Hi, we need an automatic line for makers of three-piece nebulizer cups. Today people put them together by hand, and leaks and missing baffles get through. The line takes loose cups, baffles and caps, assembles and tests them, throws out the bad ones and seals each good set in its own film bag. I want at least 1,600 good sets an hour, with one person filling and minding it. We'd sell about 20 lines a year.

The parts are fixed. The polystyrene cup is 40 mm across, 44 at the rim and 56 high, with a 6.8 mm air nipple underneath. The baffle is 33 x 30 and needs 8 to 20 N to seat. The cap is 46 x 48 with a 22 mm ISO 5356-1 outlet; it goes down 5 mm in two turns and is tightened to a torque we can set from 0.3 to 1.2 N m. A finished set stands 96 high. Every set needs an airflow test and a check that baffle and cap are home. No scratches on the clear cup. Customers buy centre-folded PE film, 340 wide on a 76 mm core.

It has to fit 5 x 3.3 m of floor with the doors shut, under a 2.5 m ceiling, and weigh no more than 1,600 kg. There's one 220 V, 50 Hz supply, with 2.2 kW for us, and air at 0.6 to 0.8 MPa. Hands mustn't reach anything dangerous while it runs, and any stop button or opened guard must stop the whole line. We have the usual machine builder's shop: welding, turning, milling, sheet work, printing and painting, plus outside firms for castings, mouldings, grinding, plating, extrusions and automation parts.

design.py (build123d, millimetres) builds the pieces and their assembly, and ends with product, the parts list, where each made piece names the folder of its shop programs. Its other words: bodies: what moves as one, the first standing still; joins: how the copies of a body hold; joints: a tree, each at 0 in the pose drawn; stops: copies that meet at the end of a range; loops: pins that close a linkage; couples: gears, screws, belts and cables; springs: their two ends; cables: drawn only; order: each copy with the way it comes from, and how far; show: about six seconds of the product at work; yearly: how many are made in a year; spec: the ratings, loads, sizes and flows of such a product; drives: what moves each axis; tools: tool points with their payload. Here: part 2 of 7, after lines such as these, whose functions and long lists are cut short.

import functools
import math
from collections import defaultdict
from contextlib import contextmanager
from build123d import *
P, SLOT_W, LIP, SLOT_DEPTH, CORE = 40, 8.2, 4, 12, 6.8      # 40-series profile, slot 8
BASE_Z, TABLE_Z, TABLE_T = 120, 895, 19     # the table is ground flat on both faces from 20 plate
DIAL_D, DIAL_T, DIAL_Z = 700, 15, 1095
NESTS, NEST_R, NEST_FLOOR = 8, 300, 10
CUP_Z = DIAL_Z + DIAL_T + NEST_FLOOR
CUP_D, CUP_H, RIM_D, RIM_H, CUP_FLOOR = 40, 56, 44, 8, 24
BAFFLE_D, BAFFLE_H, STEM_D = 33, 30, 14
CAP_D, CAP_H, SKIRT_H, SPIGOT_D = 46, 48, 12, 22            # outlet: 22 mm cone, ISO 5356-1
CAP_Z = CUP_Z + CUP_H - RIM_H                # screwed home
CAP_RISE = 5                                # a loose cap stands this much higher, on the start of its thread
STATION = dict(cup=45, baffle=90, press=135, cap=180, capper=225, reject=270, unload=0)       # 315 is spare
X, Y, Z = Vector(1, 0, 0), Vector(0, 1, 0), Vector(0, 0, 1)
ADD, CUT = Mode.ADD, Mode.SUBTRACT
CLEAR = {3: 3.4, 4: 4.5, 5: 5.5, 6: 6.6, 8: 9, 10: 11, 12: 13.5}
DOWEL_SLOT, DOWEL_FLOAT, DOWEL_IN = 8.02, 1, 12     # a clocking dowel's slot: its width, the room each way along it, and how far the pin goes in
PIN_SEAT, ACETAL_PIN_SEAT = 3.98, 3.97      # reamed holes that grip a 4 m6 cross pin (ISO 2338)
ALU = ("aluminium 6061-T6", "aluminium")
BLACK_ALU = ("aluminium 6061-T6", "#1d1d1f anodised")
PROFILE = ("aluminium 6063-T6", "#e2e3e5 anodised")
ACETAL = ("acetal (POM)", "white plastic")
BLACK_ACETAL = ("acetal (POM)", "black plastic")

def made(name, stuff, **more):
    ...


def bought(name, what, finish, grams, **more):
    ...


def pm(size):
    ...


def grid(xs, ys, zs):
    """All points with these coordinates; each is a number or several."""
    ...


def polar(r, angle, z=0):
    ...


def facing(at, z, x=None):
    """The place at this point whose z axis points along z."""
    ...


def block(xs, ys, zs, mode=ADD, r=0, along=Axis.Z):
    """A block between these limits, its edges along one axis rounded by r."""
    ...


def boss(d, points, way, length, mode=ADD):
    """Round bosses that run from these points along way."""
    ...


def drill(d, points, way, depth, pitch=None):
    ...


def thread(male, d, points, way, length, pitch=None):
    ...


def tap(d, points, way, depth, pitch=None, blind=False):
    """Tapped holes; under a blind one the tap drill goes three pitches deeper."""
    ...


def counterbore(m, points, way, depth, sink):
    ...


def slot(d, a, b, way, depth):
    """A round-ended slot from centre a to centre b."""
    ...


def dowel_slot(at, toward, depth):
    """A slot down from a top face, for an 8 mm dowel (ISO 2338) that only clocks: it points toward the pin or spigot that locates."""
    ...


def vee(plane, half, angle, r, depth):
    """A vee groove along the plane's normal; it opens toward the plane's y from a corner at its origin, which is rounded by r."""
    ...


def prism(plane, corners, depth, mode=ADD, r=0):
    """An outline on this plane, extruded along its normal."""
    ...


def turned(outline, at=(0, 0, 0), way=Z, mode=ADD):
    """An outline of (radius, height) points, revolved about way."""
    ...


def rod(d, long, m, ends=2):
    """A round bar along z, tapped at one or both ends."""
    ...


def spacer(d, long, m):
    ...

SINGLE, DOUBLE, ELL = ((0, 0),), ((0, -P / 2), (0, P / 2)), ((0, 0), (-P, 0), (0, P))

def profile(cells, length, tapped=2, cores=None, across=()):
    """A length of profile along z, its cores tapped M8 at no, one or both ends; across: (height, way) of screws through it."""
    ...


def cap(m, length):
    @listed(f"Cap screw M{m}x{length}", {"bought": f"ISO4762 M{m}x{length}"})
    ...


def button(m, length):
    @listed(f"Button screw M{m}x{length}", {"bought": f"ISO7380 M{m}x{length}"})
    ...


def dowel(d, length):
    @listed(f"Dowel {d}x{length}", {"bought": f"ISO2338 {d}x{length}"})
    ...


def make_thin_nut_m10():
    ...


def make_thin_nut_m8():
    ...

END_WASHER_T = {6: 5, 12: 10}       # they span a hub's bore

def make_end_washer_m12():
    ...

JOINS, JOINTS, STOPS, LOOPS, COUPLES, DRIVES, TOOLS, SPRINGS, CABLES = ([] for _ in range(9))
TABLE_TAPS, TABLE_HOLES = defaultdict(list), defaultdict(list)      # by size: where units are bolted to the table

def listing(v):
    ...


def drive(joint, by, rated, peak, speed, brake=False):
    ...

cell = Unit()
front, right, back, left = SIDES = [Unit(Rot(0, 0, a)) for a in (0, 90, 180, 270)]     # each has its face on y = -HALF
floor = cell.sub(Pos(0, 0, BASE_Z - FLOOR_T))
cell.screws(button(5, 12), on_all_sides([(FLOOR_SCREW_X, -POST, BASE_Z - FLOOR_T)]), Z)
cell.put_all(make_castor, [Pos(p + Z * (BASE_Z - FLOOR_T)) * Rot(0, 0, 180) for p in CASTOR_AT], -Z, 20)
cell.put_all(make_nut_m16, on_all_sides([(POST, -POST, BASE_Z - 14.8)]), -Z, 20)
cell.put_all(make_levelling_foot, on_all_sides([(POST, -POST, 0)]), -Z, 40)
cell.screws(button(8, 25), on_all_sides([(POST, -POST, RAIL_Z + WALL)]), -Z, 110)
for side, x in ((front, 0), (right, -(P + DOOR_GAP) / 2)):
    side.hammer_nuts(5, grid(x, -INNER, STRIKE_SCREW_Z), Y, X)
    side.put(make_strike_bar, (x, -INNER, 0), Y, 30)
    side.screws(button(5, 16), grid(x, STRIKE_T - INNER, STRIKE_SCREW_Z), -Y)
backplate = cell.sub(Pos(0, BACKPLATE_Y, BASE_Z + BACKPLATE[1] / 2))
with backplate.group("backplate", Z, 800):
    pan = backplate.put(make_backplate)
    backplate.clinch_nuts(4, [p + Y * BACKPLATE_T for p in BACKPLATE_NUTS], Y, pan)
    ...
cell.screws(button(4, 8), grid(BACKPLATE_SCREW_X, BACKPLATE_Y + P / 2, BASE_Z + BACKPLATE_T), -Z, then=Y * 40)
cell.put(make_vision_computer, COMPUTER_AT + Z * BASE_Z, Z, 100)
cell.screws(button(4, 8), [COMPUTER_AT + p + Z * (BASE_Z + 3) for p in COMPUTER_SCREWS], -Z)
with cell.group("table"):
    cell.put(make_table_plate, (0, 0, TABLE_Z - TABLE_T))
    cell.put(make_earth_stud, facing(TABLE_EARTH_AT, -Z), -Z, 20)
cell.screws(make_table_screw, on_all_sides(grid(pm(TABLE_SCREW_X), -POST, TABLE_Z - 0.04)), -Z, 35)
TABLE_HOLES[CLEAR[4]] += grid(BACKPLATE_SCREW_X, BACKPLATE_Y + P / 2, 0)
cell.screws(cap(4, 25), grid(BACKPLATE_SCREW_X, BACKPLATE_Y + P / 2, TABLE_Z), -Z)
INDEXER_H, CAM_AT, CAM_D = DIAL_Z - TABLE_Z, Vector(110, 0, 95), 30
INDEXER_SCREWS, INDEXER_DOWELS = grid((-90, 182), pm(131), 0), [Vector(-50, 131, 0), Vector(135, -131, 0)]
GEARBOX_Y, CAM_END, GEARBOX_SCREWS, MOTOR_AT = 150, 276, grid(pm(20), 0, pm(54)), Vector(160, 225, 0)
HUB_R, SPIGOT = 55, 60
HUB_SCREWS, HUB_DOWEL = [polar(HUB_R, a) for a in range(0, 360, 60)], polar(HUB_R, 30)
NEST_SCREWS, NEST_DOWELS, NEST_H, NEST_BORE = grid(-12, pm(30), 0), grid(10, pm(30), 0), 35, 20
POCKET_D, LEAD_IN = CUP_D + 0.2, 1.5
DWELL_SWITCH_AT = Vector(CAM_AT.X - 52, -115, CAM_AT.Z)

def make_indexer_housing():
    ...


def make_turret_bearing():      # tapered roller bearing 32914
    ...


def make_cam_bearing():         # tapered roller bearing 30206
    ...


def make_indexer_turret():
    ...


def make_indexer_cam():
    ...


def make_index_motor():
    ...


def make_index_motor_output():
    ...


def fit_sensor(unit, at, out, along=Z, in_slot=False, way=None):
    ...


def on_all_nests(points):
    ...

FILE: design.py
@made("Dial", ALU)
def make_dial():
    with BuildPart() as part:
        Cylinder(DIAL_D / 2, DIAL_T, align=(Align.CENTER, Align.CENTER, Align.MIN))
        drill(SPIGOT, (0, 0, 0), Z, DIAL_T)
        drill(CLEAR[8], HUB_SCREWS, Z, DIAL_T)
        dowel_slot(HUB_DOWEL + Z * DIAL_T, -HUB_DOWEL, DIAL_T)
        drill(NEST_BORE, on_all_nests([Vector()]), Z, DIAL_T)
        drill(6, on_all_nests(NEST_DOWELS), Z, DIAL_T)
        tap(5, on_all_nests(NEST_SCREWS), Z, DIAL_T)
    return part.part


@made("Nest", ACETAL)
def make_nest():
    with BuildPart() as part:
        block((-30, 25), pm(40), (0, NEST_H), r=5)
        drill(POCKET_D, (0, 0, NEST_FLOOR), Z, NEST_H)
        turned([(0, -LEAD_IN), (POCKET_D / 2, -LEAD_IN), (POCKET_D / 2 + LEAD_IN, 0), (0, 0)], Z * NEST_H, mode=CUT)
        block((0, 25), pm(15), (NEST_FLOOR, NEST_H), CUT)       # the clamp reaches the cup here
        drill(NEST_BORE, (0, 0, 0), Z, NEST_FLOOR)
        counterbore(5, [p + Z * NEST_H for p in NEST_SCREWS], -Z, NEST_H, 15)
        drill(6, NEST_DOWELS, Z, NEST_H)
    return part.part


@bought("Cup", "nebulizer cup, PS", "#a8dff0 clear plastic", 9, prop=True)
def make_cup():
    with BuildPart() as part:
        turned([(CUP_D / 2, 0), (CUP_D / 2, CUP_H - RIM_H), (RIM_D / 2, CUP_H - RIM_H), (RIM_D / 2, CUP_H), (18.5, CUP_H), (18.5, CUP_FLOOR), (3, CUP_FLOOR),
                (2.5, 46), (1, 46), (2, 0), (3.4, 0), (3.4, CUP_FLOOR - 2), (18.5, CUP_FLOOR - 2), (18.5, 0)])
    return part.part


@bought("Baffle", "nebulizer baffle, PS", "#5fc3e4 clear plastic", 3, prop=True)
def make_baffle():
    with BuildPart() as part:
        turned([(BAFFLE_D / 2, 0), (BAFFLE_D / 2, 2), (STEM_D / 2, 12), (STEM_D / 2, BAFFLE_H), (3.3, BAFFLE_H), (3.3, 11), (14, 0)])
    return part.part


@bought("Cap", "nebulizer cap, PP", "#eeeeea plastic", 6, prop=True)
def make_cap():
    with BuildPart() as part:
        turned([(CAP_D / 2, 0), (CAP_D / 2, SKIRT_H), (18.5, SKIRT_H), (18.5, 28), (SPIGOT_D / 2, 28), (SPIGOT_D / 2, CAP_H), (9.5, CAP_H), (9.5, 26),
                (17, 26), (17, RIM_H), (RIM_D / 2 + 0.1, RIM_H), (RIM_D / 2 + 0.1, 0)])
        drill(2, [polar(CAP_D / 2 + 0.6, a) for a in range(0, 360, 20)], Z, SKIRT_H)
    return part.part


def stand_set(unit, on, at, parts):
    """A cup that stands on this copy, with the first parts of its set."""
    cup = unit.put(make_cup, at)
    JOINS.append([cup, on, "rests"])
    for make, z in ((make_baffle, CUP_FLOOR), (make_cap, CUP_H - RIM_H))[:parts - 1]:
        JOINS.append([unit.put(make, Vector(at) + Z * z), cup, "rests"])


table = cell.sub(Pos(0, 0, TABLE_Z))
TABLE_HOLES[140].append(MOTOR_AT)
TABLE_HOLES[8].append(INDEXER_DOWELS[0])        # this dowel locates the indexer; the other one stands in a slot
with table.group("indexer", Z, 330):
    housing, turret, cam, *rings = table.put_unit([
        (make_indexer_housing, None), (make_indexer_turret, "dial"), (make_indexer_cam, "cam", CAM_AT),
        (make_turret_bearing, None, Z * 10), (make_turret_bearing, None, Z * 146),
        (make_cam_bearing, None, facing(CAM_AT - Y * 97, Y)), (make_cam_bearing, None, facing(CAM_AT + Y * 80, Y))])
    JOINS += [[ring, housing, "press"] for ring in rings]
    JOINS += [[pin, housing, "press"] for pin in table.put_all(dowel(8, 24), [p - Z * DOWEL_IN for p in INDEXER_DOWELS], -Z, 30)]
    index_motor = table.put_unit([(make_index_motor, None), (make_index_motor_output, "cam")], CAM_AT, Y, 120)
    camshaft = table.sub(Pos(CAM_AT), "cam")
    camshaft.put(make_end_washer_m12, facing(Y * CAM_END, Y), Y, 20)
    camshaft.screws(cap(12, 35), Y * (CAM_END + END_WASHER_T[12]), -Y)       # thread-locked; the key carries the torque
    table.screws(cap(8, 25), [CAM_AT + p + Y * (GEARBOX_Y + 12) for p in GEARBOX_SCREWS], -Y)
    fit_sensor(table, DWELL_SWITCH_AT, -Y, way=-X)
table.bolt_down(cap(12, 35), 12, [p + Z * 20 for p in INDEXER_SCREWS])


def fit_dial():
    dial = cell.sub(Pos(0, 0, DIAL_Z), "dial")
    JOINS.append([dial.put(dowel(8, 24), HUB_DOWEL - Z * DOWEL_IN, Z, 30), turret, "press"])
    dial_plate = dial.put(make_dial)
    dial.screws(cap(8, 30), [p + Z * DIAL_T for p in HUB_SCREWS], -Z)
    JOINS.extend([pin, dial_plate, "press"] for pin in dial.put_all(dowel(6, 24), [p + Z * 3 for p in on_all_nests(NEST_DOWELS)], Z, 30))
    nests = dial.put_all(make_nest, [Rot(0, 0, k * 360 / NESTS) * Pos(NEST_R, 0, DIAL_T) for k in range(NESTS)])
    dial.screws(cap(5, 30), [p + Z * (DIAL_T + NEST_H - 15) for p in on_all_nests(NEST_SCREWS)], -Z, 50)
    for k, parts in enumerate((1, 2, 2, 3, 3, 3, 3), 1):
        stand_set(dial, nests[k], polar(NEST_R, k * 360 / NESTS, DIAL_T + NEST_FLOOR), parts)
    dial.joint("dial", "hinge", "frame", (0, 0, 0), Z)
    table.joint("cam", "hinge", "frame", CAM_AT, Y)
    COUPLES.append({"follows": "cam", "drive": "dial", "ratio": NESTS, "between": [cam, turret], "unit": True})
    # 8 is the mean ratio: the cam indexes over 270 degrees and dwells for 90
    drive("dial", index_motor, 80, 160, 160, brake=True)


# ================================================================ posts and air cylinders
FOOT, FOOT_T, FOOT_SINK = (60, 130), 15, 9
FOOT_SCREWS, CORES = grid(pm(18), pm(53), 0), grid(0, pm(P / 2), 0)
FOOT_DOWELS, POST_DOWEL = grid(0, pm(P - 2), 0), Vector(P / 2 - 2, P / 2, 0)      # all three stand in the post's slots; the pair goes on into the table
POST_Z = TABLE_Z + FOOT_T
SLIDE_W, SLIDE_BODY_H, SLIDE_H, SLIDE_END, SLIDE_AXIS = 50, 24, 34, 10, 18      # twin 12 mm bores
SLIDE_BASE_SCREWS, SLIDE_TOP_SCREWS, SLIDE_END_SCREWS = grid((-12, -42), pm(19), 0), grid(-55, pm(15), 0), grid(0, pm(19), 0)
AIR_FORCE = 100         # N, at 0.5 MPa


@made("Post foot", ALU)
def make_post_foot():
    with BuildPart() as part:
        block(pm(FOOT[0] / 2), pm(FOOT[1] / 2), (0, FOOT_T), r=5)
        drill(CLEAR[8], FOOT_SCREWS, Z, FOOT_T)
        counterbore(8, CORES, Z, FOOT_T, FOOT_SINK)
        drill(8, FOOT_DOWELS + [POST_DOWEL], Z, FOOT_T)
    return part.part


@contextmanager
def station(unit, name, make_post, x, y, turn, then=None):
    """Builds a station on its post on the bench, and dowels and bolts it to the table."""
    foot = unit.sub(Pos(x, y, TABLE_Z - unit.at.position.Z) * Rot(0, 0, turn))
    with unit.group(name, Z, 320):
        plate = foot.put(make_post_foot)
        pins = foot.put_all(dowel(8, 40), [p - Z * 12 for p in FOOT_DOWELS], Z, 40) + [foot.put(dowel(8, 24), POST_DOWEL + Z, Z, 30)]
        JOINS.extend([pin, plate, "press"] for pin in pins)
        foot.put(make_post, (0, 0, FOOT_T))
        foot.screws(cap(8, 25), [p + Z * FOOT_SINK for p in CORES], Z, 40)
        yield
    TABLE_HOLES[8] += [foot.point(p) for p in FOOT_DOWELS]
    for p in FOOT_SCREWS:
        foot.bolt_down(cap(8, 30), 8, [p + Z * FOOT_T], then)


def reed_x(long):
    """Where the two reed switches sit on a cylinder of this length, whose front is x = 0."""
    return (18 - long, -18)


def slide_body(stroke, from_front=False, checked=False):
    """The cylinder of a slide table that runs out toward +x, with its flow valves, reed switches and, if checked, pilot check valves."""
    long = stroke + 50
    with BuildPart() as part:
        block((-long, 0), pm(SLIDE_W / 2), (0, SLIDE_BODY_H))
        boss(9, grid((10 - long, -25), SLIDE_W / 2, 15), Y, 8)
        for x in (10 - long, -25) if checked else ():
            block((x - 7, x + 19), (SLIDE_W / 2, SLIDE_W / 2 + 8), (8, 22), r=2, along=Axis.Y)
        for x in reed_x(long):
            block((x - 10, x + 10), (-SLIDE_W / 2 - 3, -SLIDE_W / 2), (10, 14))
        drill(12, grid(4 - long, pm(7.5), 12), X, stroke + 38)
        drill(6.1, grid(0, pm(7.5), 12), -X, 8)
        if from_front:
            counterbore(4, [p + Z * SLIDE_BODY_H for p in SLIDE_BASE_SCREWS], -Z, SLIDE_BODY_H, 6)
        else:
            tap(5, SLIDE_BASE_SCREWS, Z, 9)
    return part.part


def slide_table(stroke, from_front=False):
    long = stroke + 50
    with BuildPart() as part:
        block((-long, SLIDE_END), pm(SLIDE_W / 2), (SLIDE_BODY_H + 0.1, SLIDE_H))
        block((0, SLIDE_END), pm(SLIDE_W / 2), (2, SLIDE_H))
        boss(6, grid(0, pm(7.5), 12), -X, long - 4)
        boss(11.9, grid(4 - long, pm(7.5), 12), X, 38)
        tap(5, [p + Vector(SLIDE_END, 0, SLIDE_AXIS) for p in SLIDE_END_SCREWS], -X, SLIDE_END)
        tap(4, [p + Z * SLIDE_H for p in SLIDE_TOP_SCREWS], -Z, 8)
        if from_front:
            drill(8, [p + Z * SLIDE_BODY_H for p in SLIDE_BASE_SCREWS], Z, SLIDE_H)
    return part.part


def slide_name(stroke):
    return f"air slide table (guided cylinder), twin bore 12, stroke {stroke}, 0.7 MPa, two reed switches 24 V"


def fit_slide(unit, name, parts, stroke, way, out=False, speed=200, checked=False):
    """A slide table in the unit's frame, drawn run in or run out; gives the frame of its table."""
    moving = unit.sub(Pos(stroke * out, 0, 0), name)
    pair = unit.put_unit([(parts[0], None), (parts[1], name, X * stroke * out)], way=way, travel=40)
    unit.joint(name, "slide", unit.body, (0, 0, SLIDE_AXIS), X, (-stroke, 0) if out else (0, stroke), [pair[::-1]] * 2)
    drive(name, pair, AIR_FORCE, 1.4 * AIR_FORCE, speed, brake=checked)
    return moving


RAIL_W, RAIL_H, BLOCK_H, BLOCK_L, BLOCK_SCREWS = 12, 8, 13, 45, grid(pm(10), pm(10), 0)       # MGN12H, rail holes at 25
BLOCK_SINK = 3.2        # leaves 3.2 of an M3 x 10 in the block's 3.5 of thread


def ball_rail(xs, screws):
    with BuildPart() as part:
        block(xs, pm(RAIL_W / 2), (0, RAIL_H))
        for y in (-RAIL_W / 2, RAIL_W / 2 - 1):
            block(xs, (y, y + 1), (4.5, 6.5), CUT)
        drill(CLEAR[3], grid(screws, 0, 0), Z, RAIL_H)
        drill(6, grid(screws, 0, RAIL_H), -Z, 3.5)
    return part.part


def rail_block():
    with BuildPart() as part:
        block(pm(BLOCK_L / 2), pm(13.5), (3, BLOCK_H))
        block(pm(BLOCK_L / 2), pm(RAIL_W / 2 - 0.95), (3, RAIL_H + 0.05), CUT)
        for zs in ((3, 4.55), (6.45, RAIL_H + 0.05)):
            block(pm(BLOCK_L / 2), pm(RAIL_W / 2 + 0.05), zs, CUT)
        tap(3, [p + Z * BLOCK_H for p in BLOCK_SCREWS], -Z, 3.5, blind=True)
    return part.part


# ================================================================ transfer units, but for the unloader's outer end
REACH, UNLOAD_REACH, LIFT, GRIP, PINION_R = 150, 500, 75, 4, 4
BEAM_Y, BEAM_T, BEAM_Z, BEAM_H, BEAM_OVER = 41, 12, 1465, 60, 45       # face, thickness, centre, height, length past the stroke
CARRIAGE_Y, CARRIAGE_T, LIFT_Z = 18, 10, 1371
RODLESS_AT, SHOCK_AT, END_SCREWS = Vector(0, 45.5, 50), Vector(0, 23, 0), grid(0, BEAM_Y + BEAM_T / 2, pm(18))     # heights from the beam's centre
SLIDER_SCREWS, END_T, TOP_Z = grid(pm(15), 0, pm(9.5)), 10, 68
TRANSFER_POST_X = 430
HOSE_Z, HOSE_POST, HOSE_POST_L, HOSE_CLIP_IN, CLIP_T = 42, 16, 90, 8, 2      # on the unloader's carriage
CLIP_D = 11     # round four tubes of 4 and the reed switches' lead
CLIP_BORE_AT = Vector(CLIP_D / 2 + CLIP_T + 7, 0, CLIP_D / 2 + CLIP_T)
BEAM_SCREWS = grid([TRANSFER_POST_X - NEST_R + x for x in pm(P / 2)], BEAM_Y, pm(20))
ADAPTER_T, GRIPPER_SCREWS, JAW_Y, JAW_SCREW_Z, FINGER_T = 6, grid(0, pm(24), 0), 26, (-45, -52), 8
GRIPPER_Z = LIFT_Z - SLIDE_END - ADAPTER_T
FINGER_TIP = dict(cup=CUP_Z + 46, baffle=CAP_Z + 18, cap=CAP_Z + 35, reject=CAP_Z + 28.5)       # with the lift down
GRIPPED, FINGER_VEE, FINGER_PAD = GRIP - 1, 120, 12
GRIPPER = "parallel gripper: air cylinder, bore 16, with rack and pinion and a closing spring, 0.7 MPa, two reed switches 24 V"
LIFT_SLIDE = slide_name(LIFT) + ", a pilot check valve on each port"        # with the air dumped, a lift stays where it is and its gripper shut


def rail_screws(reach):
    return [*range(-20, reach - 25, 50), reach + 30]


@made("Transfer post", PROFILE)
def make_transfer_post():
    return profile(DOUBLE, BEAM_Z + BEAM_H / 2 - POST_Z, 1)


def beam(reach):
    """The plate that carries the rail; x = 0 is over the nest."""
    with BuildPart() as part:
        block((-BEAM_OVER, reach + BEAM_OVER), (BEAM_Y, BEAM_Y + BEAM_T), pm(BEAM_H / 2))
        tap(3, grid(rail_screws(reach), BEAM_Y, 0), Y, BEAM_T)
        counterbore(6, BEAM_SCREWS, Y, BEAM_T, 6.5)
        tap(5, [p - X * BEAM_OVER for p in END_SCREWS], X, 12, blind=True)
        tap(5, [p + X * (reach + BEAM_OVER) for p in END_SCREWS], -X, 12, blind=True)
    return part.part


@made("Transfer beam", ALU)
def make_transfer_beam():
    return beam(REACH)


@made("Unloader beam", BLACK_ALU)
def make_unloader_beam():
    return beam(UNLOAD_REACH)


@bought("Transfer rail", "ball rail slide MGN12H, 226 long", "steel", 145)
def make_transfer_rail():
    return ball_rail((-38, REACH + 38), rail_screws(REACH))


@bought("Transfer block", "ball rail slide MGN12H, 226 long", "steel", 54)
def make_transfer_block():
    return rail_block()


@bought("Unloader rail", "ball rail slide MGN12H, 576 long", "steel", 370)
def make_unloader_rail():
    return ball_rail((-38, UNLOAD_REACH + 38), rail_screws(UNLOAD_REACH))


@bought("Unloader block", "ball rail slide MGN12H, 576 long", "steel", 54)
def make_unloader_block():
    return rail_block()


def rodless_tube(reach):
    with BuildPart() as part:
        boss(16.6, X * -BEAM_OVER, X, reach + 2 * BEAM_OVER)
        for end, way in ((X * -BEAM_OVER, -X), (X * (reach + BEAM_OVER), X)):
            boss(20, end, -way, 12)
            boss(10, end, way, 17)
            thread(True, 10, end, way, 17, 1)
    return part.part


def rodless_slider():
    with BuildPart() as part:
        block(pm(28.5), pm(17.5), pm(17.5), r=3, along=Axis.X)
        drill(16.7, (-30, 0, 0), X, 60)
        tap(4, [p - Y * 17.5 for p in SLIDER_SCREWS], Y, 9)
    return part.part


def rodless_name(reach):
    return f"rodless air cylinder, bore 16, stroke {reach}, 0.7 MPa, two reed switches 24 V"


@bought("Transfer cylinder", rodless_name(REACH), "stainless steel", 150)
def make_transfer_cylinder():
    return rodless_tube(REACH)


@bought("Transfer slider", rodless_name(REACH), "aluminium", 180)
def make_transfer_slider():
    return rodless_slider()


@bought("Unloader cylinder", rodless_name(UNLOAD_REACH), "stainless steel", 280)
def make_unloader_cylinder():
    return rodless_tube(UNLOAD_REACH)


@bought("Unloader slider", rodless_name(UNLOAD_REACH), "#d9711c paint", 180)
def make_unloader_slider():
    return rodless_slider()


@made("End plate", ALU)
def make_end_plate():
    with BuildPart() as part:
        block((0, END_T), (12, 62), (-BEAM_H / 2, TOP_Z), r=5, along=Axis.X)
        drill(10.5, RODLESS_AT, X, END_T)
        drill(CLEAR[5], END_SCREWS, X, END_T)
        tap(8, SHOCK_AT, X, END_T, 1)
    return part.part


@bought("Shock absorber", "shock absorber M8 x 1 with stop collar", "blackened steel", 17)
def make_shock_absorber():
    with BuildPart() as part:
        turned([(0, 0), (3.2, 0), (3.2, 4), (4, 4), (4, 46), (0, 46)])
        thread(True, 8, (0, 0, 4), Z, 42, 1)
    return part.part


LIFT_SCREWS = [Vector(p.Y, 0, LIFT_Z - BEAM_Z - p.X) for p in SLIDE_BASE_SCREWS]
RAIL_BLOCK_SCREWS = [Vector(p.X, 0, p.Y) for p in BLOCK_SCREWS]
MOVING_CLIP = facing((HOSE_POST / 2, CARRIAGE_Y - HOSE_POST_L + HOSE_CLIP_IN, HOSE_Z), X, -Z)


@made("Carriage", ALU)
def make_carriage():
    with BuildPart() as part:
        block(pm(SLIDE_W / 2), (0, CARRIAGE_T), (LIFT_Z - BEAM_Z, TOP_Z))
        counterbore(3, RAIL_BLOCK_SCREWS, Y, CARRIAGE_T, BLOCK_SINK)
        counterbore(4, [p + Z * RODLESS_AT.Z for p in SLIDER_SCREWS], Y, CARRIAGE_T, 5)
        tap(4, LIFT_SCREWS, Y, CARRIAGE_T)
        counterbore(5, (0, CARRIAGE_T, HOSE_Z), -Y, CARRIAGE_T, 5.5)
    return part.part


@made("Hose post", ALU)
def make_hose_post():       # it holds the unloader's bundle out in front, clear of the beam's post and of the lift
    half = HOSE_POST / 2
    with BuildPart() as part:
        block(pm(half), pm(half), (0, HOSE_POST_L))
        tap(5, (0, 0, 0), Z, 12, blind=True)
        tap(5, (half, 0, HOSE_POST_L - HOSE_CLIP_IN), -X, HOSE_POST)
    return part.part


@bought("Hose clip", f"P-clip {CLIP_D}, steel with rubber lining, for M5", "zinc steel", 6)
def make_hose_clip():
    with BuildPart() as part:
        block((-6, CLIP_BORE_AT.X), pm(6), (0, CLIP_T))
        boss(CLIP_D + 2 * CLIP_T, CLIP_BORE_AT - Y * 6, Y, 12)
        drill(CLIP_D, CLIP_BORE_AT - Y * 6, Y, 12)
        drill(CLEAR[5], (0, 0, 0), Z, CLIP_T)
    return part.part


def fit_hose_clip(seat):
    """seat: on the face, z out of it and y along the hose."""
    seat.put(make_hose_clip, travel=20)
    seat.screws(button(5, 8), Z * CLIP_T, -Z)


@bought("Lift cylinder", LIFT_SLIDE, "aluminium", 330)
def make_lift_cylinder():
    return slide_body(LIFT, True, checked=True)


@bought("Lift table", LIFT_SLIDE, "#c8cacc paint", 210)
def make_lift_table():
    return slide_table(LIFT, True)


ADAPTER_SCREWS = [Vector(p.Y, 0, 0) for p in SLIDE_END_SCREWS]


@made("Gripper adapter", ALU)
def make_gripper_adapter():
    with BuildPart() as part:
        block(pm(27), pm(31), (0, ADAPTER_T), r=8)
        drill(CLEAR[5], ADAPTER_SCREWS, Z, ADAPTER_T)
        drill(CLEAR[4], GRIPPER_SCREWS, Z, ADAPTER_T)
    return part.part


@bought("Gripper", GRIPPER, "aluminium", 130)
def make_gripper():
    with BuildPart() as part:
        block(pm(12), pm(30), (-40, 0), r=3)
        block(pm(8.05), pm(JAW_Y), (-36.05, -27.95), CUT)
        for ys in ((JAW_Y - 8 - GRIP, JAW_Y), (-JAW_Y, 8 + GRIP - JAW_Y)):
            block(pm(5.05), ys, (-40, -30), CUT)
        drill(4.05, (0, 0, -30), Z, 10)
        tap(4, GRIPPER_SCREWS, -Z, 9)
    return part.part


@bought("Gripper jaw", GRIPPER, "steel", 15)
def make_gripper_jaw():
    with BuildPart() as part:
        block(pm(8), (JAW_Y - 8, JAW_Y), (-36, -28))
        block((PINION_R + 0.1, 8), (-8, JAW_Y), (-36, -28))        # rack
        block(pm(5), (JAW_Y - 8, JAW_Y), (-56, -30))
        tap(3, grid(0, JAW_Y, JAW_SCREW_Z), -Y, 8)
    return part.part


@bought("Gripper pinion", GRIPPER, "steel", 4)
def make_gripper_pinion():
    with BuildPart() as part:
        turned([(0, -36), (PINION_R, -36), (PINION_R, -28), (2, -28), (2, -20), (0, -20)])
    return part.part


def finger(part_name, d, half=8):
    """Its vee centres a part of diameter d, and meets it one millimetre before the jaw's stroke ends."""
    tip, flank = FINGER_TIP[part_name] + LIFT - GRIPPER_Z, math.radians(FINGER_VEE / 2)
    root = round(d / 2 / math.sin(flank) + GRIPPED + 0.05, 1)
    pad = root - (half - 1) / math.tan(flank)
    with BuildPart() as part:
        block(pm(half), (JAW_Y, JAW_Y + FINGER_T), (tip, -41))
        block(pm(half), (pad, JAW_Y), (tip, tip + FINGER_PAD))
        vee(Plane((0, root, tip), -X, Z), half, FINGER_VEE, 2.5, FINGER_PAD)
        drill(CLEAR[3], grid(0, JAW_Y, JAW_SCREW_Z), Y, FINGER_T)
    return part.part


@made("Cup finger", BLACK_ACETAL)
def make_cup_finger():
    return finger("cup", RIM_D, 15)


@made("Baffle finger", BLACK_ACETAL)
def make_baffle_finger():
    return finger("baffle", STEM_D)


@made("Cap finger", BLACK_ACETAL)
def make_cap_finger():
    return finger("cap", SPIGOT_D)


@made("Reject finger", BLACK_ACETAL)
def make_reject_finger():   # it stands 0.5 over the cap's shoulder, and holds the set down on the test nozzle
    return finger("reject", SPIGOT_D)


def fit_gripper(lift, name, make_finger):
    """The gripper under a lift's table; both jaws move together on one pinion."""
    jaws = {f"{name} jaw": Rot(0, 0, 0), f"{name} far jaw": Rot(0, 0, 180)}
    with lift.group(f"{name} gripper", -Z, 30):
        lift.put(make_gripper_adapter)
        body, pinion, *moving = lift.put_unit([(make_gripper, None), (make_gripper_pinion, f"{name} pinion"),
                                               *[(make_gripper_jaw, jaw, at) for jaw, at in jaws.items()]], way=-Z)
        lift.screws(cap(4, 12), [p + Z * ADAPTER_T for p in GRIPPER_SCREWS], -Z)
        for (jaw_name, at), jaw in zip(jaws.items(), moving):
            side = lift.sub(at, jaw_name)
            side.put(make_finger, way=Y, travel=15)
            side.screws(cap(3, 12), grid(0, JAW_Y + FINGER_T, JAW_SCREW_Z), -Y)
            side.joint(jaw_name, "slide", lift.body, (0, JAW_Y - 4, -32), -Y, (0, GRIP), [(jaw, body)] * 2)
    lift.screws(button(5, 14), ADAPTER_SCREWS, Z)
    lift.joint(f"{name} pinion", "hinge", lift.body, (0, 0, -24), -Z)
    COUPLES.append({"follows": f"{name} pinion", "drive": f"{name} jaw", "ratio": math.degrees(1 / PINION_R), "between": [pinion, moving[0]], "unit": True})
    COUPLES.append({"follows": f"{name} far jaw", "drive": f"{name} pinion", "ratio": math.radians(PINION_R), "between": [moving[1], pinion], "unit": True})
    drive(f"{name} jaw", (body, moving[0]), 30, 42, 60)
    TOOLS.append({"on": body, "at": listing(lift.point((0, 0, -80))), "payload_kg": 0.1})


def fit_transfer(name, make_finger, sensor_z=None, long=False):
    """A transfer unit, drawn at its outer end with the lift raised; gives its frame, whose origin is on the beam's level over the nest."""
    reach = UNLOAD_REACH if long else REACH
    make_beam, make_rail, make_block, make_tube, make_slider = (
        (make_unloader_beam, make_unloader_rail, make_unloader_block, make_unloader_cylinder, make_unloader_slider) if long else
        (make_transfer_beam, make_transfer_rail, make_transfer_block, make_transfer_cylinder, make_transfer_slider))
    unit = over_nest(name).sub(Pos(0, 0, BEAM_Z))
    slide = unit.sub(Pos(reach, 0, 0), f"{name} slide")
    with station(unit, f"{name} transfer", make_transfer_post, TRANSFER_POST_X - NEST_R, BEAM_Y + BEAM_T + P / 2, 90, X * 45):
        unit.hammer_nuts(6, [p + Y * BEAM_T for p in BEAM_SCREWS], -Y, Z)
        unit.put(make_beam, way=-Y)
        unit.screws(cap(6, 16), [p + Y * 6.5 for p in BEAM_SCREWS], Y, 25)
        unit.put_unit([(make_rail, None, facing((0, BEAM_Y, 0), -Y, X)), (make_block, slide.body, facing((reach, BEAM_Y, 0), -Y, X))], way=-Y)
        unit.screws(cap(3, 12), grid(rail_screws(reach), BEAM_Y - 4.5, 0), Y, 20)
        cylinder = unit.put_unit([(make_tube, None, RODLESS_AT), (make_slider, slide.body, RODLESS_AT + X * reach)])
        shocks = []
        for x, out in ((-BEAM_OVER, -X), (reach + BEAM_OVER, X)):
            outside = X * x + out * END_T
            unit.put(make_end_plate, (min(x, outside.X), 0, 0), out, 30)
            unit.screws(cap(5, 20), [outside + p for p in END_SCREWS], -out)
            unit.put(make_thin_nut_m10, facing(outside + RODLESS_AT, out), out, 20)
            shocks.append(unit.put(make_shock_absorber, facing(X * x - out * (BEAM_OVER - SLIDE_W / 2) + SHOCK_AT, out), out, 50))
            unit.put(make_thin_nut_m8, facing(outside + SHOCK_AT, out), out, 25)
        if long:
            with slide.group("unloader's carriage", -Y, 30):
                carriage = slide.put(make_carriage, Y * CARRIAGE_Y)
                slide.put(make_hose_post, facing((0, CARRIAGE_Y, HOSE_Z), -Y, X), -Y)
                slide.screws(button(5, 14), (0, CARRIAGE_Y + CARRIAGE_T - 5.5, HOSE_Z), -Y, 25)
                fit_hose_clip(slide.sub(MOVING_CLIP))
        else:
            carriage = slide.put(make_carriage, Y * CARRIAGE_Y, -Y, 30)
        slide.screws(cap(3, 10), [p + Y * (CARRIAGE_Y + BLOCK_SINK) for p in RAIL_BLOCK_SCREWS], Y, 20)
        slide.screws(cap(4, 12), [p + Vector(0, CARRIAGE_Y + 5, RODLESS_AT.Z) for p in SLIDER_SCREWS], Y, 20)
        slide.joint(slide.body, "slide", "frame", (0, BEAM_Y - RAIL_H, 0), X, (-reach, 0), [(carriage, shock) for shock in shocks])
        drive(slide.body, cylinder, AIR_FORCE, 1.4 * AIR_FORCE, 1000 if long else 500)
        seat = slide.sub(facing((0, CARRIAGE_Y, LIFT_Z - BEAM_Z), -Y, -Z))
        fit_slide(seat, f"{name} lift", (make_lift_cylinder, make_lift_table), LIFT, Z, speed=400, checked=True)
        seat.screws(cap(4, 25), [p + Z * (SLIDE_BODY_H - 6) for p in SLIDE_BASE_SCREWS], -Z, 45)
        fit_gripper(slide.sub(Pos(0, 0, GRIPPER_Z - BEAM_Z), f"{name} lift"), name, make_finger)
        if sensor_z:
            fit_sensor(unit, Vector(REACH, BEAM_Y + BEAM_T, sensor_z - BEAM_Z), -Y, in_slot=True)       # part ready
        if name in ("cup", "unload"):       # it sees the nest go by as the dial turns on: full, or empty
            fit_sensor(unit, Vector(TRANSFER_POST_X - NEST_R - P, BEAM_Y + BEAM_T + P / 2, CUP_Z + 30 - BEAM_Z), -X, in_slot=True)
    return unit


# ================================================================ escapements and tracks
STEP_DOWN = 0.5                                     # from bowl to track, and from track to pocket
SHIFT, SHUTTLE_FLOOR, SHUTTLE_WALL = 50, 12, 16     # in a feed's frame, z = 0 is the track's floor and x runs out along it
# part's diameter, track's height and heading; a gripper lets a cup go STEP_DOWN over the nest's floor, and a cap STEP_DOWN over its thread
FEED = dict(cup=(CUP_D, CUP_Z + 2 * STEP_DOWN, 80), baffle=(BAFFLE_D, CAP_Z, 90), cap=(CAP_D, CAP_Z + CAP_RISE + 2 * STEP_DOWN, 180))
PART_H = dict(cup=CUP_H, baffle=BAFFLE_H, cap=CAP_H)

FEED_PLATE_Z, FEED_PLATE_T, FEED_POST_AT = -118, 12, Vector(70, -60, 0)
ESCAPEMENT_AT = Vector(-26, -30, -SHUTTLE_FLOOR - SLIDE_H)
RISER_SCREWS = [Vector(ESCAPEMENT_AT.X - p.Y, ESCAPEMENT_AT.Y + p.X, 0) for p in SLIDE_BASE_SCREWS]
SHUTTLE_SCREWS = [Vector(ESCAPEMENT_AT.X - p.Y, ESCAPEMENT_AT.Y + SHIFT + p.X, 0) for p in SLIDE_TOP_SCREWS]
TRACK_L, TRACK_W, TRACK_T, TRACK_GAP, GUIDE_W, GUIDE_H = 300, 80, 8, 1.5, 20, 12
TRACK_AT = Vector(TRACK_GAP + TRACK_L / 2, -SHIFT, 0)
VIBRATOR_FEET, TRACK_SCREWS, GUIDE_SCREW_X, GUIDE_SCREW_Y = grid(pm(80), 0, 0), grid(pm(50), 0, 0), pm(110), 30
TRACK_COVER_T, HEADROOM, LEAF_LEAN = 4, 2, 12
GUIDE_LIP, GUIDE_LIP_Z, GUIDE_LIP_LEAD = 2.2, 4.4, 12       # the baffles' guides reach this far over their cones, and 0.4 above them
BACK_STOP_D, BACK_STOP_AT = 10, Vector(-47.5, 0, SHUTTLE_WALL)      # 0.5 behind the rim of a cup in the pocket
GUIDE_SCREWS_AT = grid(GUIDE_SCREW_X, pm(GUIDE_SCREW_Y), 0)


def feed_post(name):
    return profile(DOUBLE, FEED[name][1] + FEED_PLATE_Z - FEED_PLATE_T - POST_Z)


@made("Cup feed post", PROFILE)
def make_cup_feed_post():
    return feed_post("cup")


@made("Baffle feed post", PROFILE)
def make_baffle_feed_post():
    return feed_post("baffle")


@made("Cap feed post", PROFILE)
def make_cap_feed_post():
    return feed_post("cap")


FEED_POST_SCREWS = [FEED_POST_AT + X * p.Y for p in CORES]


@made("Feed plate", ALU)
def make_feed_plate():
    with BuildPart() as part:
        block((-55, 245), (-95, -20), (-FEED_PLATE_T, 0), r=5)
        drill(CLEAR[5], RISER_SCREWS, -Z, FEED_PLATE_T)
        counterbore(8, FEED_POST_SCREWS, -Z, FEED_PLATE_T, 8.5)
        tap(5, [TRACK_AT + p for p in VIBRATOR_FEET], -Z, FEED_PLATE_T)
    return part.part


@made("Riser", ALU)
def make_riser():
    with BuildPart() as part:
        block((ESCAPEMENT_AT.X - 25, ESCAPEMENT_AT.X + 25), (ESCAPEMENT_AT.Y - 52, ESCAPEMENT_AT.Y - 2), (0, ESCAPEMENT_AT.Z - FEED_PLATE_Z))
        drill(8, RISER_SCREWS, Z, ESCAPEMENT_AT.Z - FEED_PLATE_Z)
    return part.part


@bought("Escapement cylinder", slide_name(SHIFT), "aluminium", 270)
def make_escapement_cylinder():
    return slide_body(SHIFT)


@bought("Escapement table", slide_name(SHIFT), "#c8cacc paint", 170)
def make_escapement_table():
    return slide_table(SHIFT)


def shuttle(d):
    """Its pocket takes one part from the track; its tail holds the others back."""
    with BuildPart() as part:
        block((-54, 0), (-80, 30), (-SHUTTLE_FLOOR, SHUTTLE_WALL))
        slot(d + 1, (-d / 2, 0, -STEP_DOWN), (10, 0, -STEP_DOWN), Z, SHUTTLE_WALL + STEP_DOWN)
        counterbore(4, [p + Z * SHUTTLE_WALL for p in SHUTTLE_SCREWS], -Z, SHUTTLE_FLOOR + SHUTTLE_WALL, 18)
    return part.part


@made("Cup shuttle", ACETAL)
def make_cup_shuttle():
    with BuildPart() as part:
        add(shuttle(CUP_D))
        tap(4, BACK_STOP_AT, -Z, SHUTTLE_FLOOR + SHUTTLE_WALL)
    return part.part


@made("Cup back stop", ALU)
def make_cup_back_stop():   # cups push each other at their rims, and it takes that push at the same height
    return spacer(BACK_STOP_D, CUP_H - SHUTTLE_WALL, 4)


@made("Baffle shuttle", ACETAL)
def make_baffle_shuttle():
    return shuttle(BAFFLE_D)


@made("Cap shuttle", ACETAL)
def make_cap_shuttle():
    return shuttle(CAP_D)


@bought("Linear feeder", "electromagnetic linear feeder 230 V 30 W", "#6f7a84 paint", 3200)
def make_linear_feeder():   # its leaf springs lean back toward the bowl, so the track rises as it moves toward -x, and throws the parts to the escapement
    top = -TRACK_T - FEED_PLATE_Z
    lean = (top - 24) * math.tan(math.radians(LEAF_LEAN))
    with BuildPart() as part:
        block(pm(88), pm(26), (0, 10))
        block((-60, 48), pm(24), (10, 40))
        block((-25, 20), pm(20), (40, 82), r=5)             # coil
        block((-60, 68), pm(16), (top - 14, top))
        for x in (-66, 44):                                 # leaf springs
            prism(Plane.XZ.offset(-15), [(x, 10), (x + 6, 10), (x + 6 + lean, top - 14), (x + lean, top - 14)], 30)
        drill(CLEAR[5], VIBRATOR_FEET, Z, 10)
        tap(5, [p + Z * top for p in TRACK_SCREWS], -Z, 11)
    return part.part


@made("Track", ALU)
def make_track():
    with BuildPart() as part:
        block(pm(TRACK_L / 2), pm(TRACK_W / 2), (-TRACK_T, 0))
        counterbore(5, TRACK_SCREWS, -Z, TRACK_T, 5.2)
        tap(4, GUIDE_SCREWS_AT, -Z, TRACK_T)
    return part.part


@made("Track guide", ALU)
def make_track_guide():
    with BuildPart() as part:
        block(pm(TRACK_L / 2), pm(GUIDE_W / 2), (0, GUIDE_H), r=3)
        for x in GUIDE_SCREW_X:
            slot(CLEAR[4], (x, -3.5, 0), (x, 3.5, 0), Z, GUIDE_H)
    return part.part


@made("Baffle guide", ALU)
def make_baffle_guide():    # under its lip, a baffle's edge lifts by 0.8 at most, and can't climb its neighbour's rim of 2
    x, y = TRACK_L / 2, GUIDE_W / 2
    with BuildPart() as part:
        block(pm(x), pm(y), (0, GUIDE_H))
        prism(Plane.XY.offset(GUIDE_LIP_Z), [(-x, y), (x, y), (x - GUIDE_LIP_LEAD, y + GUIDE_LIP), (GUIDE_LIP_LEAD - x, y + GUIDE_LIP)], GUIDE_H - GUIDE_LIP_Z)
        for at in GUIDE_SCREW_X:
            slot(CLEAR[4], (at, -3.5, 0), (at, 3.5, 0), Z, GUIDE_H)
    return part.part


@made("Track cover", ("acrylic", "clear"))
def make_track_cover():     # parts can't fall over under it
    with BuildPart() as part:
        block(pm(TRACK_L / 2 - 10), pm(TRACK_W / 2), (0, TRACK_COVER_T), r=5)
        drill(CLEAR[4], GUIDE_SCREWS_AT, Z, TRACK_COVER_T)
    return part.part


def track_spacer(name):
    return spacer(10, PART_H[name] + HEADROOM - GUIDE_H, 4)


@made("Cup track spacer", ALU)
def make_cup_track_spacer():
    return track_spacer("cup")


@made("Baffle track spacer", ALU)
def make_baffle_track_spacer():
    return track_spacer("baffle")


@made("Cap track spacer", ALU)
def make_cap_track_spacer():
    return track_spacer("cap")


def fit_feed(name, make_post, make_shuttle, make_spacer, make_part, make_guide=make_track_guide):
    """The escapement and track of one part, drawn with a part under the gripper; gives the feed's frame. All its screws are thread-locked."""
    d, z, heading = FEED[name]
    feed = cell.sub(Pos(polar(NEST_R + REACH, STATION[name], z)) * Rot(0, 0, heading) * Pos(d / 2, 0, 0))
    with station(feed, f"{name} feed", make_post, FEED_POST_AT.X, FEED_POST_AT.Y, 90):
        feed.put(make_feed_plate, Z * FEED_PLATE_Z)
        feed.screws(cap(8, 25), [p + Z * (FEED_PLATE_Z - 8.5) for p in FEED_POST_SCREWS], -Z, 40)
        feed.put(make_riser, Z * FEED_PLATE_Z)
        fit_slide(feed.sub(facing(ESCAPEMENT_AT, Z, Y)), f"{name} escapement", (make_escapement_cylinder, make_escapement_table), SHIFT, Z, out=True)
        feed.screws(cap(5, 90), [p + Z * (FEED_PLATE_Z - FEED_PLATE_T) for p in RISER_SCREWS], Z)
        moving = feed.sub(body=f"{name} escapement")
        pocket = moving.put(make_shuttle)
        moving.screws(cap(4, 16), [p + Z * (SHUTTLE_WALL - 18) for p in SHUTTLE_SCREWS], -Z, 40)
        if name == "cup":
            moving.put(make_cup_back_stop, BACK_STOP_AT)
            moving.screws(cap(4, 60), BACK_STOP_AT + Z * (CUP_H - SHUTTLE_WALL), -Z)
        feed.put(make_linear_feeder, TRACK_AT + Z * FEED_PLATE_Z)
        feed.screws(cap(5, 20), [TRACK_AT + p + Z * (FEED_PLATE_Z + 10) for p in VIBRATOR_FEET], -Z)
        track = feed.put(make_track, TRACK_AT)
        feed.screws(button(5, 12), [TRACK_AT + p - Z * 5.2 for p in TRACK_SCREWS], -Z, 25)
        feed.put_all(make_guide, [Pos(TRACK_AT) * Rot(0, 0, turn) * Pos(0, -(d + 0.6 + GUIDE_W) / 2, 0) for turn in (0, 180)])
        feed.put_all(make_spacer, [TRACK_AT + p + Z * GUIDE_H for p in GUIDE_SCREWS_AT])
        cover = PART_H[name] + HEADROOM
        feed.put(make_track_cover, TRACK_AT + Z * cover)
        feed.screws(cap(4, 5 * round((cover + TRACK_COVER_T + TRACK_T) / 5)), [TRACK_AT + p + Z * (cover + TRACK_COVER_T) for p in GUIDE_SCREWS_AT], -Z)
    JOINS.append([moving.put(make_part, (-d / 2, 0, -STEP_DOWN)), pocket, "rests"])
    for x in (26, 74):
        JOINS.append([feed.put(make_part, (x, -SHIFT, 0), X, TRACK_L), track, "rests"])
    return feed


# ================================================================ baffle press
PRESS_FACE, PRESS_T, PRESS_TOP, PRESS_STROKE = 100, 12, 1480, 75       # in a station's frame, x = 0 is the nest's axis
RAM_Z, RAM_T, RAM_ARM_T, SCREW_X, LEAD = 1440, 10, 20, 38, 5
RAM_X = PRESS_FACE - PRESS_T - BLOCK_H
PRESS_RAIL_SCREWS = (-28, 47, 72, 97)      # down from the raised block
PRESS_POST_SCREWS = grid(0, pm(P / 2), (-25, -80))
BUFFER_AT, HOME_AT = grid(0, 13, (BLOCK_L / 2 + 6, -PRESS_STROKE - BLOCK_L / 2 - 6)), Vector(0, -31, -33)
HEAD_T, EDGE_SCREW_Y, NUT_SCREWS = 12, pm(14), grid(0, pm(16), 0)
MOUNT_H, MOUNT_SCREWS, SMALL_SERVO_SCREWS = 66, grid(0, pm(28), 0), [polar(23, a) for a in (45, 225)]
TOUCH_DOWN, PUNCH_SINK, PUNCH_FLOAT = 66, 4, 12
CELL_H, PUNCH_Z = 20, CUP_Z + CUP_FLOOR + 10 + TOUCH_DOWN
STEM_TOP, STEM_COLLAR = RAM_Z - 40 - RAM_ARM_T - CELL_H, 24
SPRING_L, SPRING_WIRE, SPRING_D, SPRING_COILS, PUNCH_SPRING_FREE = 30, 1.4, 15, 7, 33       # 1.9 N/mm, in the press and in the capper
PUNCH_L, PUNCH_BORE, PIN_DOWN = STEM_TOP - STEM_COLLAR - SPRING_L - PUNCH_Z, STEM_D + 2, 10
BALL_SCREW, PRESS_MOTOR = "ball screw 12 x 5 with flange nut", "servo motor 40 flange, 230 V 100 W, 17-bit encoder, 24 V brake"
SUPPORT = "ball screw support unit with motor mount, paired angular bearings, bore 8"
ROD_FOOT_T, ROD_FOOT_SCREWS = 12, grid(0, pm(32), 0)


@made("Head post", PROFILE)
def make_head_post():
    return profile(DOUBLE, PRESS_TOP - POST_Z, 1)


@made("Press plate", ALU)
def make_press_plate():
    with BuildPart() as part:
        block((0, PRESS_T), pm(40), (-120, PRESS_TOP - RAM_Z))
        tap(3, grid(0, 0, [-z for z in PRESS_RAIL_SCREWS]), X, PRESS_T)
        tap(4, BUFFER_AT, X, PRESS_T)
        tap(5, HOME_AT, X, PRESS_T)
        counterbore(6, PRESS_POST_SCREWS, X, PRESS_T, 6.5)
        tap(5, grid(PRESS_T / 2, pm(26), PRESS_TOP - RAM_Z), -Z, 12, blind=True)
    return part.part


@bought("Press rail", "ball rail slide MGN12H, 150 long", "steel", 95)
def make_press_rail():
    return ball_rail((-36, 114), PRESS_RAIL_SCREWS)


@bought("Press block", "ball rail slide MGN12H, 150 long", "steel", 54)
def make_press_block():
    return rail_block()


@bought("Buffer", "rubber buffer 12 x 11 with M4 stud", "black rubber", 4)
def make_buffer():
    with BuildPart() as part:
        turned([(0, -8), (2, -8), (2, 0), (6, 0), (6, 11), (0, 11)])
        thread(True, 4, (0, 0, 0), -Z, 8)
    return part.part


@made("Ram plate", ALU)
def make_ram_plate():
    with BuildPart() as part:
        block((-RAM_T, 0), pm(21), (-40, 20))
        counterbore(3, [Vector(-RAM_T, p.Y, p.X) for p in BLOCK_SCREWS], X, RAM_T, BLOCK_SINK)
        tap(5, grid(-RAM_T / 2, EDGE_SCREW_Y, -40), Z, 12, blind=True)
    return part.part


@made("Ram arm", ALU)
def make_ram_arm():         # raised, its wide side covers the home sensor
    with BuildPart() as part:
        block((-15, RAM_X), (-38, 22), (-RAM_ARM_T, 0), r=4)
        drill(24.5, (SCREW_X, 0, 0), -Z, RAM_ARM_T)
        tap(4, [p + X * SCREW_X for p in NUT_SCREWS], -Z, RAM_ARM_T)
        drill(CLEAR[5], grid(RAM_X - RAM_T / 2, EDGE_SCREW_Y, 0), -Z, RAM_ARM_T)
        drill(CLEAR[6], (0, 0, 0), -Z, RAM_ARM_T)
    return part.part


@made("Punch", ACETAL)
def make_punch():           # its chamfered bore gathers the baffle's stem from 2 off the axis
    r = PUNCH_BORE / 2
    with BuildPart() as part:
        turned([(5, 24), (r, 24), (r, 1), (r + 1, 0), (11.5, 0), (12.5, 1), (12.5, PUNCH_L - 1), (11.5, PUNCH_L), (5, PUNCH_L)])
        drill(ACETAL_PIN_SEAT, (0, -12.5, PUNCH_L - PIN_DOWN), Y, 25)
    return part.part


@made("Punch stem", ("stainless steel 303", "stainless steel"))
def make_punch_stem():
    pin = -STEM_COLLAR - SPRING_L - PIN_DOWN
    tip = pin - 14
    with BuildPart() as part:
        turned([(0, tip), (4.48, tip), (4.98, tip + 0.5), (4.98, -STEM_COLLAR), (9, -STEM_COLLAR), (9, -0.5), (8.5, 0), (0, 0)])
        tap(6, (0, 0, 0), -Z, 16, blind=True)
        slot(4.1, (0, -5, pin), (0, -5, pin + PUNCH_FLOAT), Y, 10)
    return part.part


def coil_spring(outer, wire, fitted):
    with BuildPart() as part:
        boss(outer, (0, 0, 0), Z, fitted)
        drill(outer - 2 * wire, (0, 0, 0), Z, fitted)
    return part.part


@made("Punch spring", ("stainless steel 304", "stainless steel"))
def make_punch_spring():    # 6 N at rest and 29 N at the end of the float, against the load cell's 200
    return coil_spring(SPRING_D, SPRING_WIRE, SPRING_L)


@bought("Load cell", "in-line load cell 200 N, M6, 10 V bridge", "stainless steel", 60)
def make_load_cell():
    with BuildPart() as part:
        boss(25, (0, 0, 0), -Z, CELL_H)
        boss(6, Z * -CELL_H, -Z, 14)
        thread(True, 6, Z * -CELL_H, -Z, 14)
        tap(6, (0, 0, 0), -Z, 12)
    return part.part


@bought("Ball nut", BALL_SCREW, "steel", 130)
def make_ball_nut():
    with BuildPart() as part:
        block(pm(14), pm(21), (0, 10), r=8)
        boss(24, (0, 0, 0), -Z, 26)
        drill(12.1, (0, 0, 10), -Z, 36)
        drill(CLEAR[4], NUT_SCREWS, Z, 10)
    return part.part


@bought("Ball screw", BALL_SCREW, "steel", 200)
def make_ball_screw():
    with BuildPart() as part:
        turned([(0, -200), (6, -200), (6, 0), (4, 0), (4, 38), (0, 38)])
    return part.part


@made("Press head", ALU)
def make_press_head():
    with BuildPart() as part:
        block((SCREW_X - 26, PRESS_FACE), pm(36), (0, HEAD_T), r=4)
        drill(16, (SCREW_X, 0, 0), Z, HEAD_T)
        tap(5, [p + X * SCREW_X for p in MOUNT_SCREWS], Z, HEAD_T)
        drill(CLEAR[5], grid(PRESS_FACE - PRESS_T / 2, pm(26), 0), Z, HEAD_T)
    return part.part


@bought("Screw support", SUPPORT, "blackened steel", 420)
def make_screw_support():
    with BuildPart() as part:
        block(pm(22), pm(35), (0, 8), r=4)
        block(pm(21), pm(21), (0, MOUNT_H), r=4)
        drill(16.1, (0, 0, 0), Z, 24)
        drill(30, (0, 0, 24), Z, MOUNT_H)
        block(pm(21), pm(10), (28, 54), CUT)
        drill(CLEAR[5], MOUNT_SCREWS, Z, 8)
        tap(4, [p + Z * MOUNT_H for p in SMALL_SERVO_SCREWS], -Z, 10)
    return part.part


@bought("Support sleeve", SUPPORT, "steel", 30)
def make_support_sleeve():
    with BuildPart() as part:
        boss(16, (0, 0, 0), Z, 24)
        drill(8, (0, 0, 0), Z, 24)
    return part.part


def coupling(d, long, bores, nose=0):
    with BuildPart() as part:
        boss(d, (0, 0, nose), Z, long - nose)
        boss(bores[0] + 4.5, (0, 0, 0), Z, long)
        drill(bores[0], (0, 0, 0), Z, long)
        drill(bores[1], (0, 0, long / 2), Z, long)
        block((0, d), pm(0.5), (nose + 1, long), CUT)
    return part.part


@bought("Press coupling", "clamp coupling 8 x 8", "aluminium", 20)
def make_press_coupling():
    return coupling(20, 28, (8, 8))


def servo_case(flange, long, pilot, shaft, screws, m):
    with BuildPart() as part:
        block(pm(flange / 2), pm(flange / 2), (0, long), r=3)
        for a in (45, 135, 225, 315):
            drill(2.6 * m + 4, polar(screws[0].length + 1, a, 6), Z, long)
        boss(pilot - 0.05, (0, 0, 0), -Z, 2.5)
        for z in (18, long - 26):       # power and encoder plugs
            block((flange / 2, flange / 2 + 12), pm(8), (z, z + 20), r=2, along=Axis.X)
        drill(shaft + 0.1, (0, 0, -3), Z, long - 10)
        drill(CLEAR[m], screws, Z, 6)
    return part.part


def servo_shaft(d, out, long):
    with BuildPart() as part:
        boss(d, (0, 0, -out), Z, out + long - 14)
    return part.part


@bought("Press motor", PRESS_MOTOR, "#1e1f22 paint", 680)
def make_press_motor():
    return servo_case(40, 135, 30, 8, SMALL_SERVO_SCREWS, 4)


@bought("Press motor shaft", PRESS_MOTOR, "steel", 55)
def make_press_motor_shaft():
    return servo_shaft(8, 25, 135)


@made("Rod foot", ALU)
def make_rod_foot():
    with BuildPart() as part:
        block(pm(20), pm(42), (0, ROD_FOOT_T), r=5)
        drill(CLEAR[6], ROD_FOOT_SCREWS, Z, ROD_FOOT_T)
        counterbore(8, (0, 0, 0), Z, ROD_FOOT_T, 8.5)
    return part.part


@contextmanager
def rod_stand(unit, name, make_rod):
    with unit.group(name, Z, 150):
        unit.put(make_rod_foot, Z * TABLE_Z)
        unit.put(make_rod, Z * (TABLE_Z + ROD_FOOT_T))
        unit.screws(cap(8, 25), Z * (TABLE_Z + 8.5), Z, 35)
        yield
    unit.bolt_down(cap(6, 30), 6, [p + Z * (TABLE_Z + ROD_FOOT_T) for p in ROD_FOOT_SCREWS])


@made("Anvil", ALU)
def make_anvil():           # it ends 0.5 under the dial
    return rod(40, DIAL_Z - 0.5 - TABLE_Z - ROD_FOOT_T, 8, 1)


def over_nest(name):
    return cell.sub(Rot(0, 0, STATION[name]) * Pos(NEST_R, 0, 0))


def fit_anvil():
    with rod_stand(over_nest("press"), "anvil", make_anvil):
        pass


def fit_press():
    unit = over_nest("press")
    plate, head = unit.sub(Pos(PRESS_FACE - PRESS_T, 0, RAM_Z)), unit.sub(Pos(SCREW_X, 0, PRESS_TOP + HEAD_T))
    ram, punch, arm_z = unit.sub(body="press"), unit.sub(Pos(0, 0, PUNCH_Z), "punch"), RAM_Z - 40
    with station(unit, "press station", make_head_post, PRESS_FACE + P / 2, 0, 0):
        plate.hammer_nuts(6, [p + X * PRESS_T for p in PRESS_POST_SCREWS], -X, Z)
        plate.put(make_press_plate, way=-X)
        plate.screws(cap(6, 16), [p + X * 6.5 for p in PRESS_POST_SCREWS], X, 25)
        _, runner = plate.put_unit([(make_press_rail, None), (make_press_block, "press")], facing((0, 0, 0), -X, -Z), -X)
        plate.screws(cap(3, 12), grid(-4.5, 0, [-z for z in PRESS_RAIL_SCREWS]), X, 20)
        buffers = plate.put_all(make_buffer, [facing(p, -X) for p in BUFFER_AT], -X, 25)
        fit_sensor(plate, HOME_AT, -X, -Z)
        ram.put(make_ram_plate, (RAM_X, 0, RAM_Z), -X)
        ram.screws(cap(3, 10), [Vector(RAM_X - RAM_T + BLOCK_SINK, p.Y, RAM_Z + p.X) for p in BLOCK_SCREWS], X, 20)
        ram.put(make_ram_arm, Z * arm_z, -Z)
        ram.screws(cap(5, 30), grid(RAM_X - RAM_T / 2, EDGE_SCREW_Y, arm_z - RAM_ARM_T), Z)
        ram.put(make_load_cell, Z * (arm_z - RAM_ARM_T), -Z)
        ram.screws(cap(6, 30), Z * arm_z, -Z)
        with ram.group("sprung punch", -Z, 30):
            stem = ram.put(make_punch_stem, Z * STEM_TOP)
            spring = ram.put(make_punch_spring, Z * (PUNCH_Z + PUNCH_L), -Z)
            nose = punch.put(make_punch, way=-Z)
            pin = punch.put(dowel(4, 24), facing((0, -12, PUNCH_L - PIN_DOWN), Y), -Y, 30)
        ball_nut, screw = unit.put_unit([(make_ball_nut, "press", (SCREW_X, 0, arm_z)), (make_ball_screw, "press screw", (SCREW_X, 0, PRESS_TOP + HEAD_T))], travel=220)
        ram.screws(cap(4, 25), [p + Vector(SCREW_X, 0, arm_z + 10) for p in NUT_SCREWS], -Z)
        unit.put(make_press_head, Z * PRESS_TOP)
        unit.screws(cap(5, 20), grid(PRESS_FACE - PRESS_T / 2, pm(26), PRESS_TOP + HEAD_T), -Z)
        _, sleeve = head.put_unit([(make_screw_support, None), (make_support_sleeve, "press screw")])
        head.screws(cap(5, 16), [p + Z * 8 for p in MOUNT_SCREWS], -Z)
        clamp = head.sub(body="press screw").put(make_press_coupling, Z * 25)
        motor = head.put_unit([(make_press_motor, None), (make_press_motor_shaft, "press screw")], Z * MOUNT_H)
        head.screws(cap(4, 12), [p + Z * (MOUNT_H + 6) for p in SMALL_SERVO_SCREWS], -Z)
    JOINS.append([sleeve, screw, "press"])      # the support's lock nut draws it against the screw's shoulder
    JOINS.extend([[clamp, screw, "clamp"], [clamp, motor[1], "clamp"], [pin, nose, "press"]])
    punch.joint("punch", "slide", "press", (0, 0, PUNCH_L - PIN_DOWN), Z, (0, PUNCH_FLOAT), [(pin, stem)] * 2)
    SPRINGS.append({"copy": spring, "from": ["punch", listing(punch.point(Z * PUNCH_L))], "to": ["press", listing(punch.point(Z * (PUNCH_L + SPRING_L)))]})
    plate.joint("press", "slide", "frame", (-RAIL_H, 0, 0), -Z, (0, PRESS_STROKE), [(runner, stop) for stop in buffers])
    head.joint("press screw", "hinge", "frame", (0, 0, 12), Z)
    COUPLES.append({"follows": "press screw", "drive": "press", "ratio": 360 / LEAD, "between": [screw, ball_nut], "unit": True})
    drive("press", motor, 360, 1000, 200, brake=True)       # 0.32 N m on a lead of 5; the load cell ends the stroke at the set force, 8 to 20 N
    return unit


# ================================================================ capper, cup clamp and test head
CAPPER_FACE, CAPPER_STROKE, CHUCK_Z, FLOAT, CLAMP_STROKE, TEST_STROKE = 150, 75, CAP_Z + 96, 10, 20, 30
CHUCK_SINK = 2.6        # at the stroke's end on a tight cap, and CAP_RISE more on a loose one
GUIDED_H, GUIDED_OVER, GUIDED_END = 44, 45, 12      # height, length beyond the stroke, end plate
GUIDED_SCREWS, GUIDED_END_SCREWS = grid((-20, -70), pm(P / 2), 0), grid(0, pm(18), 0)
ARM_Z, ARM_T, HOUSING_D, HOUSING_H, GEARBOX_H = CHUCK_Z + 92, 12, 85, 66, 90
FLANGE_SCREWS = [polar(35, a) for a in (45, 135, 225, 315)]         # 60 mm servo flange, PCD 70
CHUCK_H, PIN_Z, CHUCK_SPRING_FREE = 56, 46, 42
ANGLE, ANGLE_T, ANGLE_W, ANGLE_SLIDE = (80, 60), 10, 60, 82
ANGLE_SCREWS = grid(0, pm(P / 2), -40)
CLAMP_JAW_T, VEE_ROOT, VEE = 11, 4, 37.5
CLAMPED = CAPPER_FACE - ANGLE_SLIDE - SLIDE_END - CLAMP_JAW_T - VEE_ROOT - CUP_D / 2 / math.cos(math.radians(VEE))      # 2 before the stroke ends
CLAMP_Z, FORK_T, FORK_L, FORK_BORE = CUP_Z + 13, 2, 33, 39
FORK_X = CAP_Z + CAP_RISE + SKIRT_H + 1 - CLAMP_Z       # over the clamp's axis: the fork goes in 1 above a loose cap's skirt, and 3.6 under the chuck
FORK_SCREWS = grid(FORK_X, pm(20), CLAMP_JAW_T / 2)
CLAMP_ANGLE, CAPPER_SEAT = facing((CAPPER_FACE, 0, CLAMP_Z - SLIDE_AXIS), Z, -X), facing((CAPPER_FACE, 0, ARM_Z + GUIDED_END), -X, -Z)
CAPPER_MOTOR, GEARBOX = "servo motor 60 flange, 230 V 200 W, 17-bit encoder", "planetary gearbox 60, 5:1, with clamp hub"
BALL_BEARING = (12, 28, 8)


def guided_name(stroke, valves):
    return f"guided air cylinder, bore 25, stroke {stroke}, 0.7 MPa, {valves}, two reed switches 24 V"


def guided_body(stroke):
    long = stroke + GUIDED_OVER
    with BuildPart() as part:
        block((-long, 0), pm(48), (0, GUIDED_H))
        boss(11, grid((12 - long, -12), 0, GUIDED_H), Z, 10)
        for x in reed_x(long):
            block((x - 10, x + 10), (48, 51), (20, 24))
        drill(16.1, grid(0, pm(35), GUIDED_H / 2), -X, long)
        drill(25, (6 - long, 0, GUIDED_H / 2), X, stroke + 25)
        drill(10.1, (0, 0, GUIDED_H / 2), -X, 20)
        drill(CLEAR[6], GUIDED_SCREWS, Z, GUIDED_H)
    return part.part


def guided_plate(stroke):
    long = stroke + GUIDED_OVER
    with BuildPart() as part:
        block((0, GUIDED_END), pm(47), (3, GUIDED_H - 3))
        boss(16, grid(0, pm(35), GUIDED_H / 2), -X, long)
        boss(10, (0, 0, GUIDED_H / 2), -X, long - 6)
        boss(24.9, (6 - long, 0, GUIDED_H / 2), X, 25)
        tap(6, [p + Vector(GUIDED_END, 0, GUIDED_H / 2) for p in GUIDED_END_SCREWS], -X, GUIDED_END)
    return part.part


@bought("Guided cylinder", guided_name(CAPPER_STROKE, "pilot check valves"), "aluminium", 1420)
def make_guided_cylinder():
    return guided_body(CAPPER_STROKE)
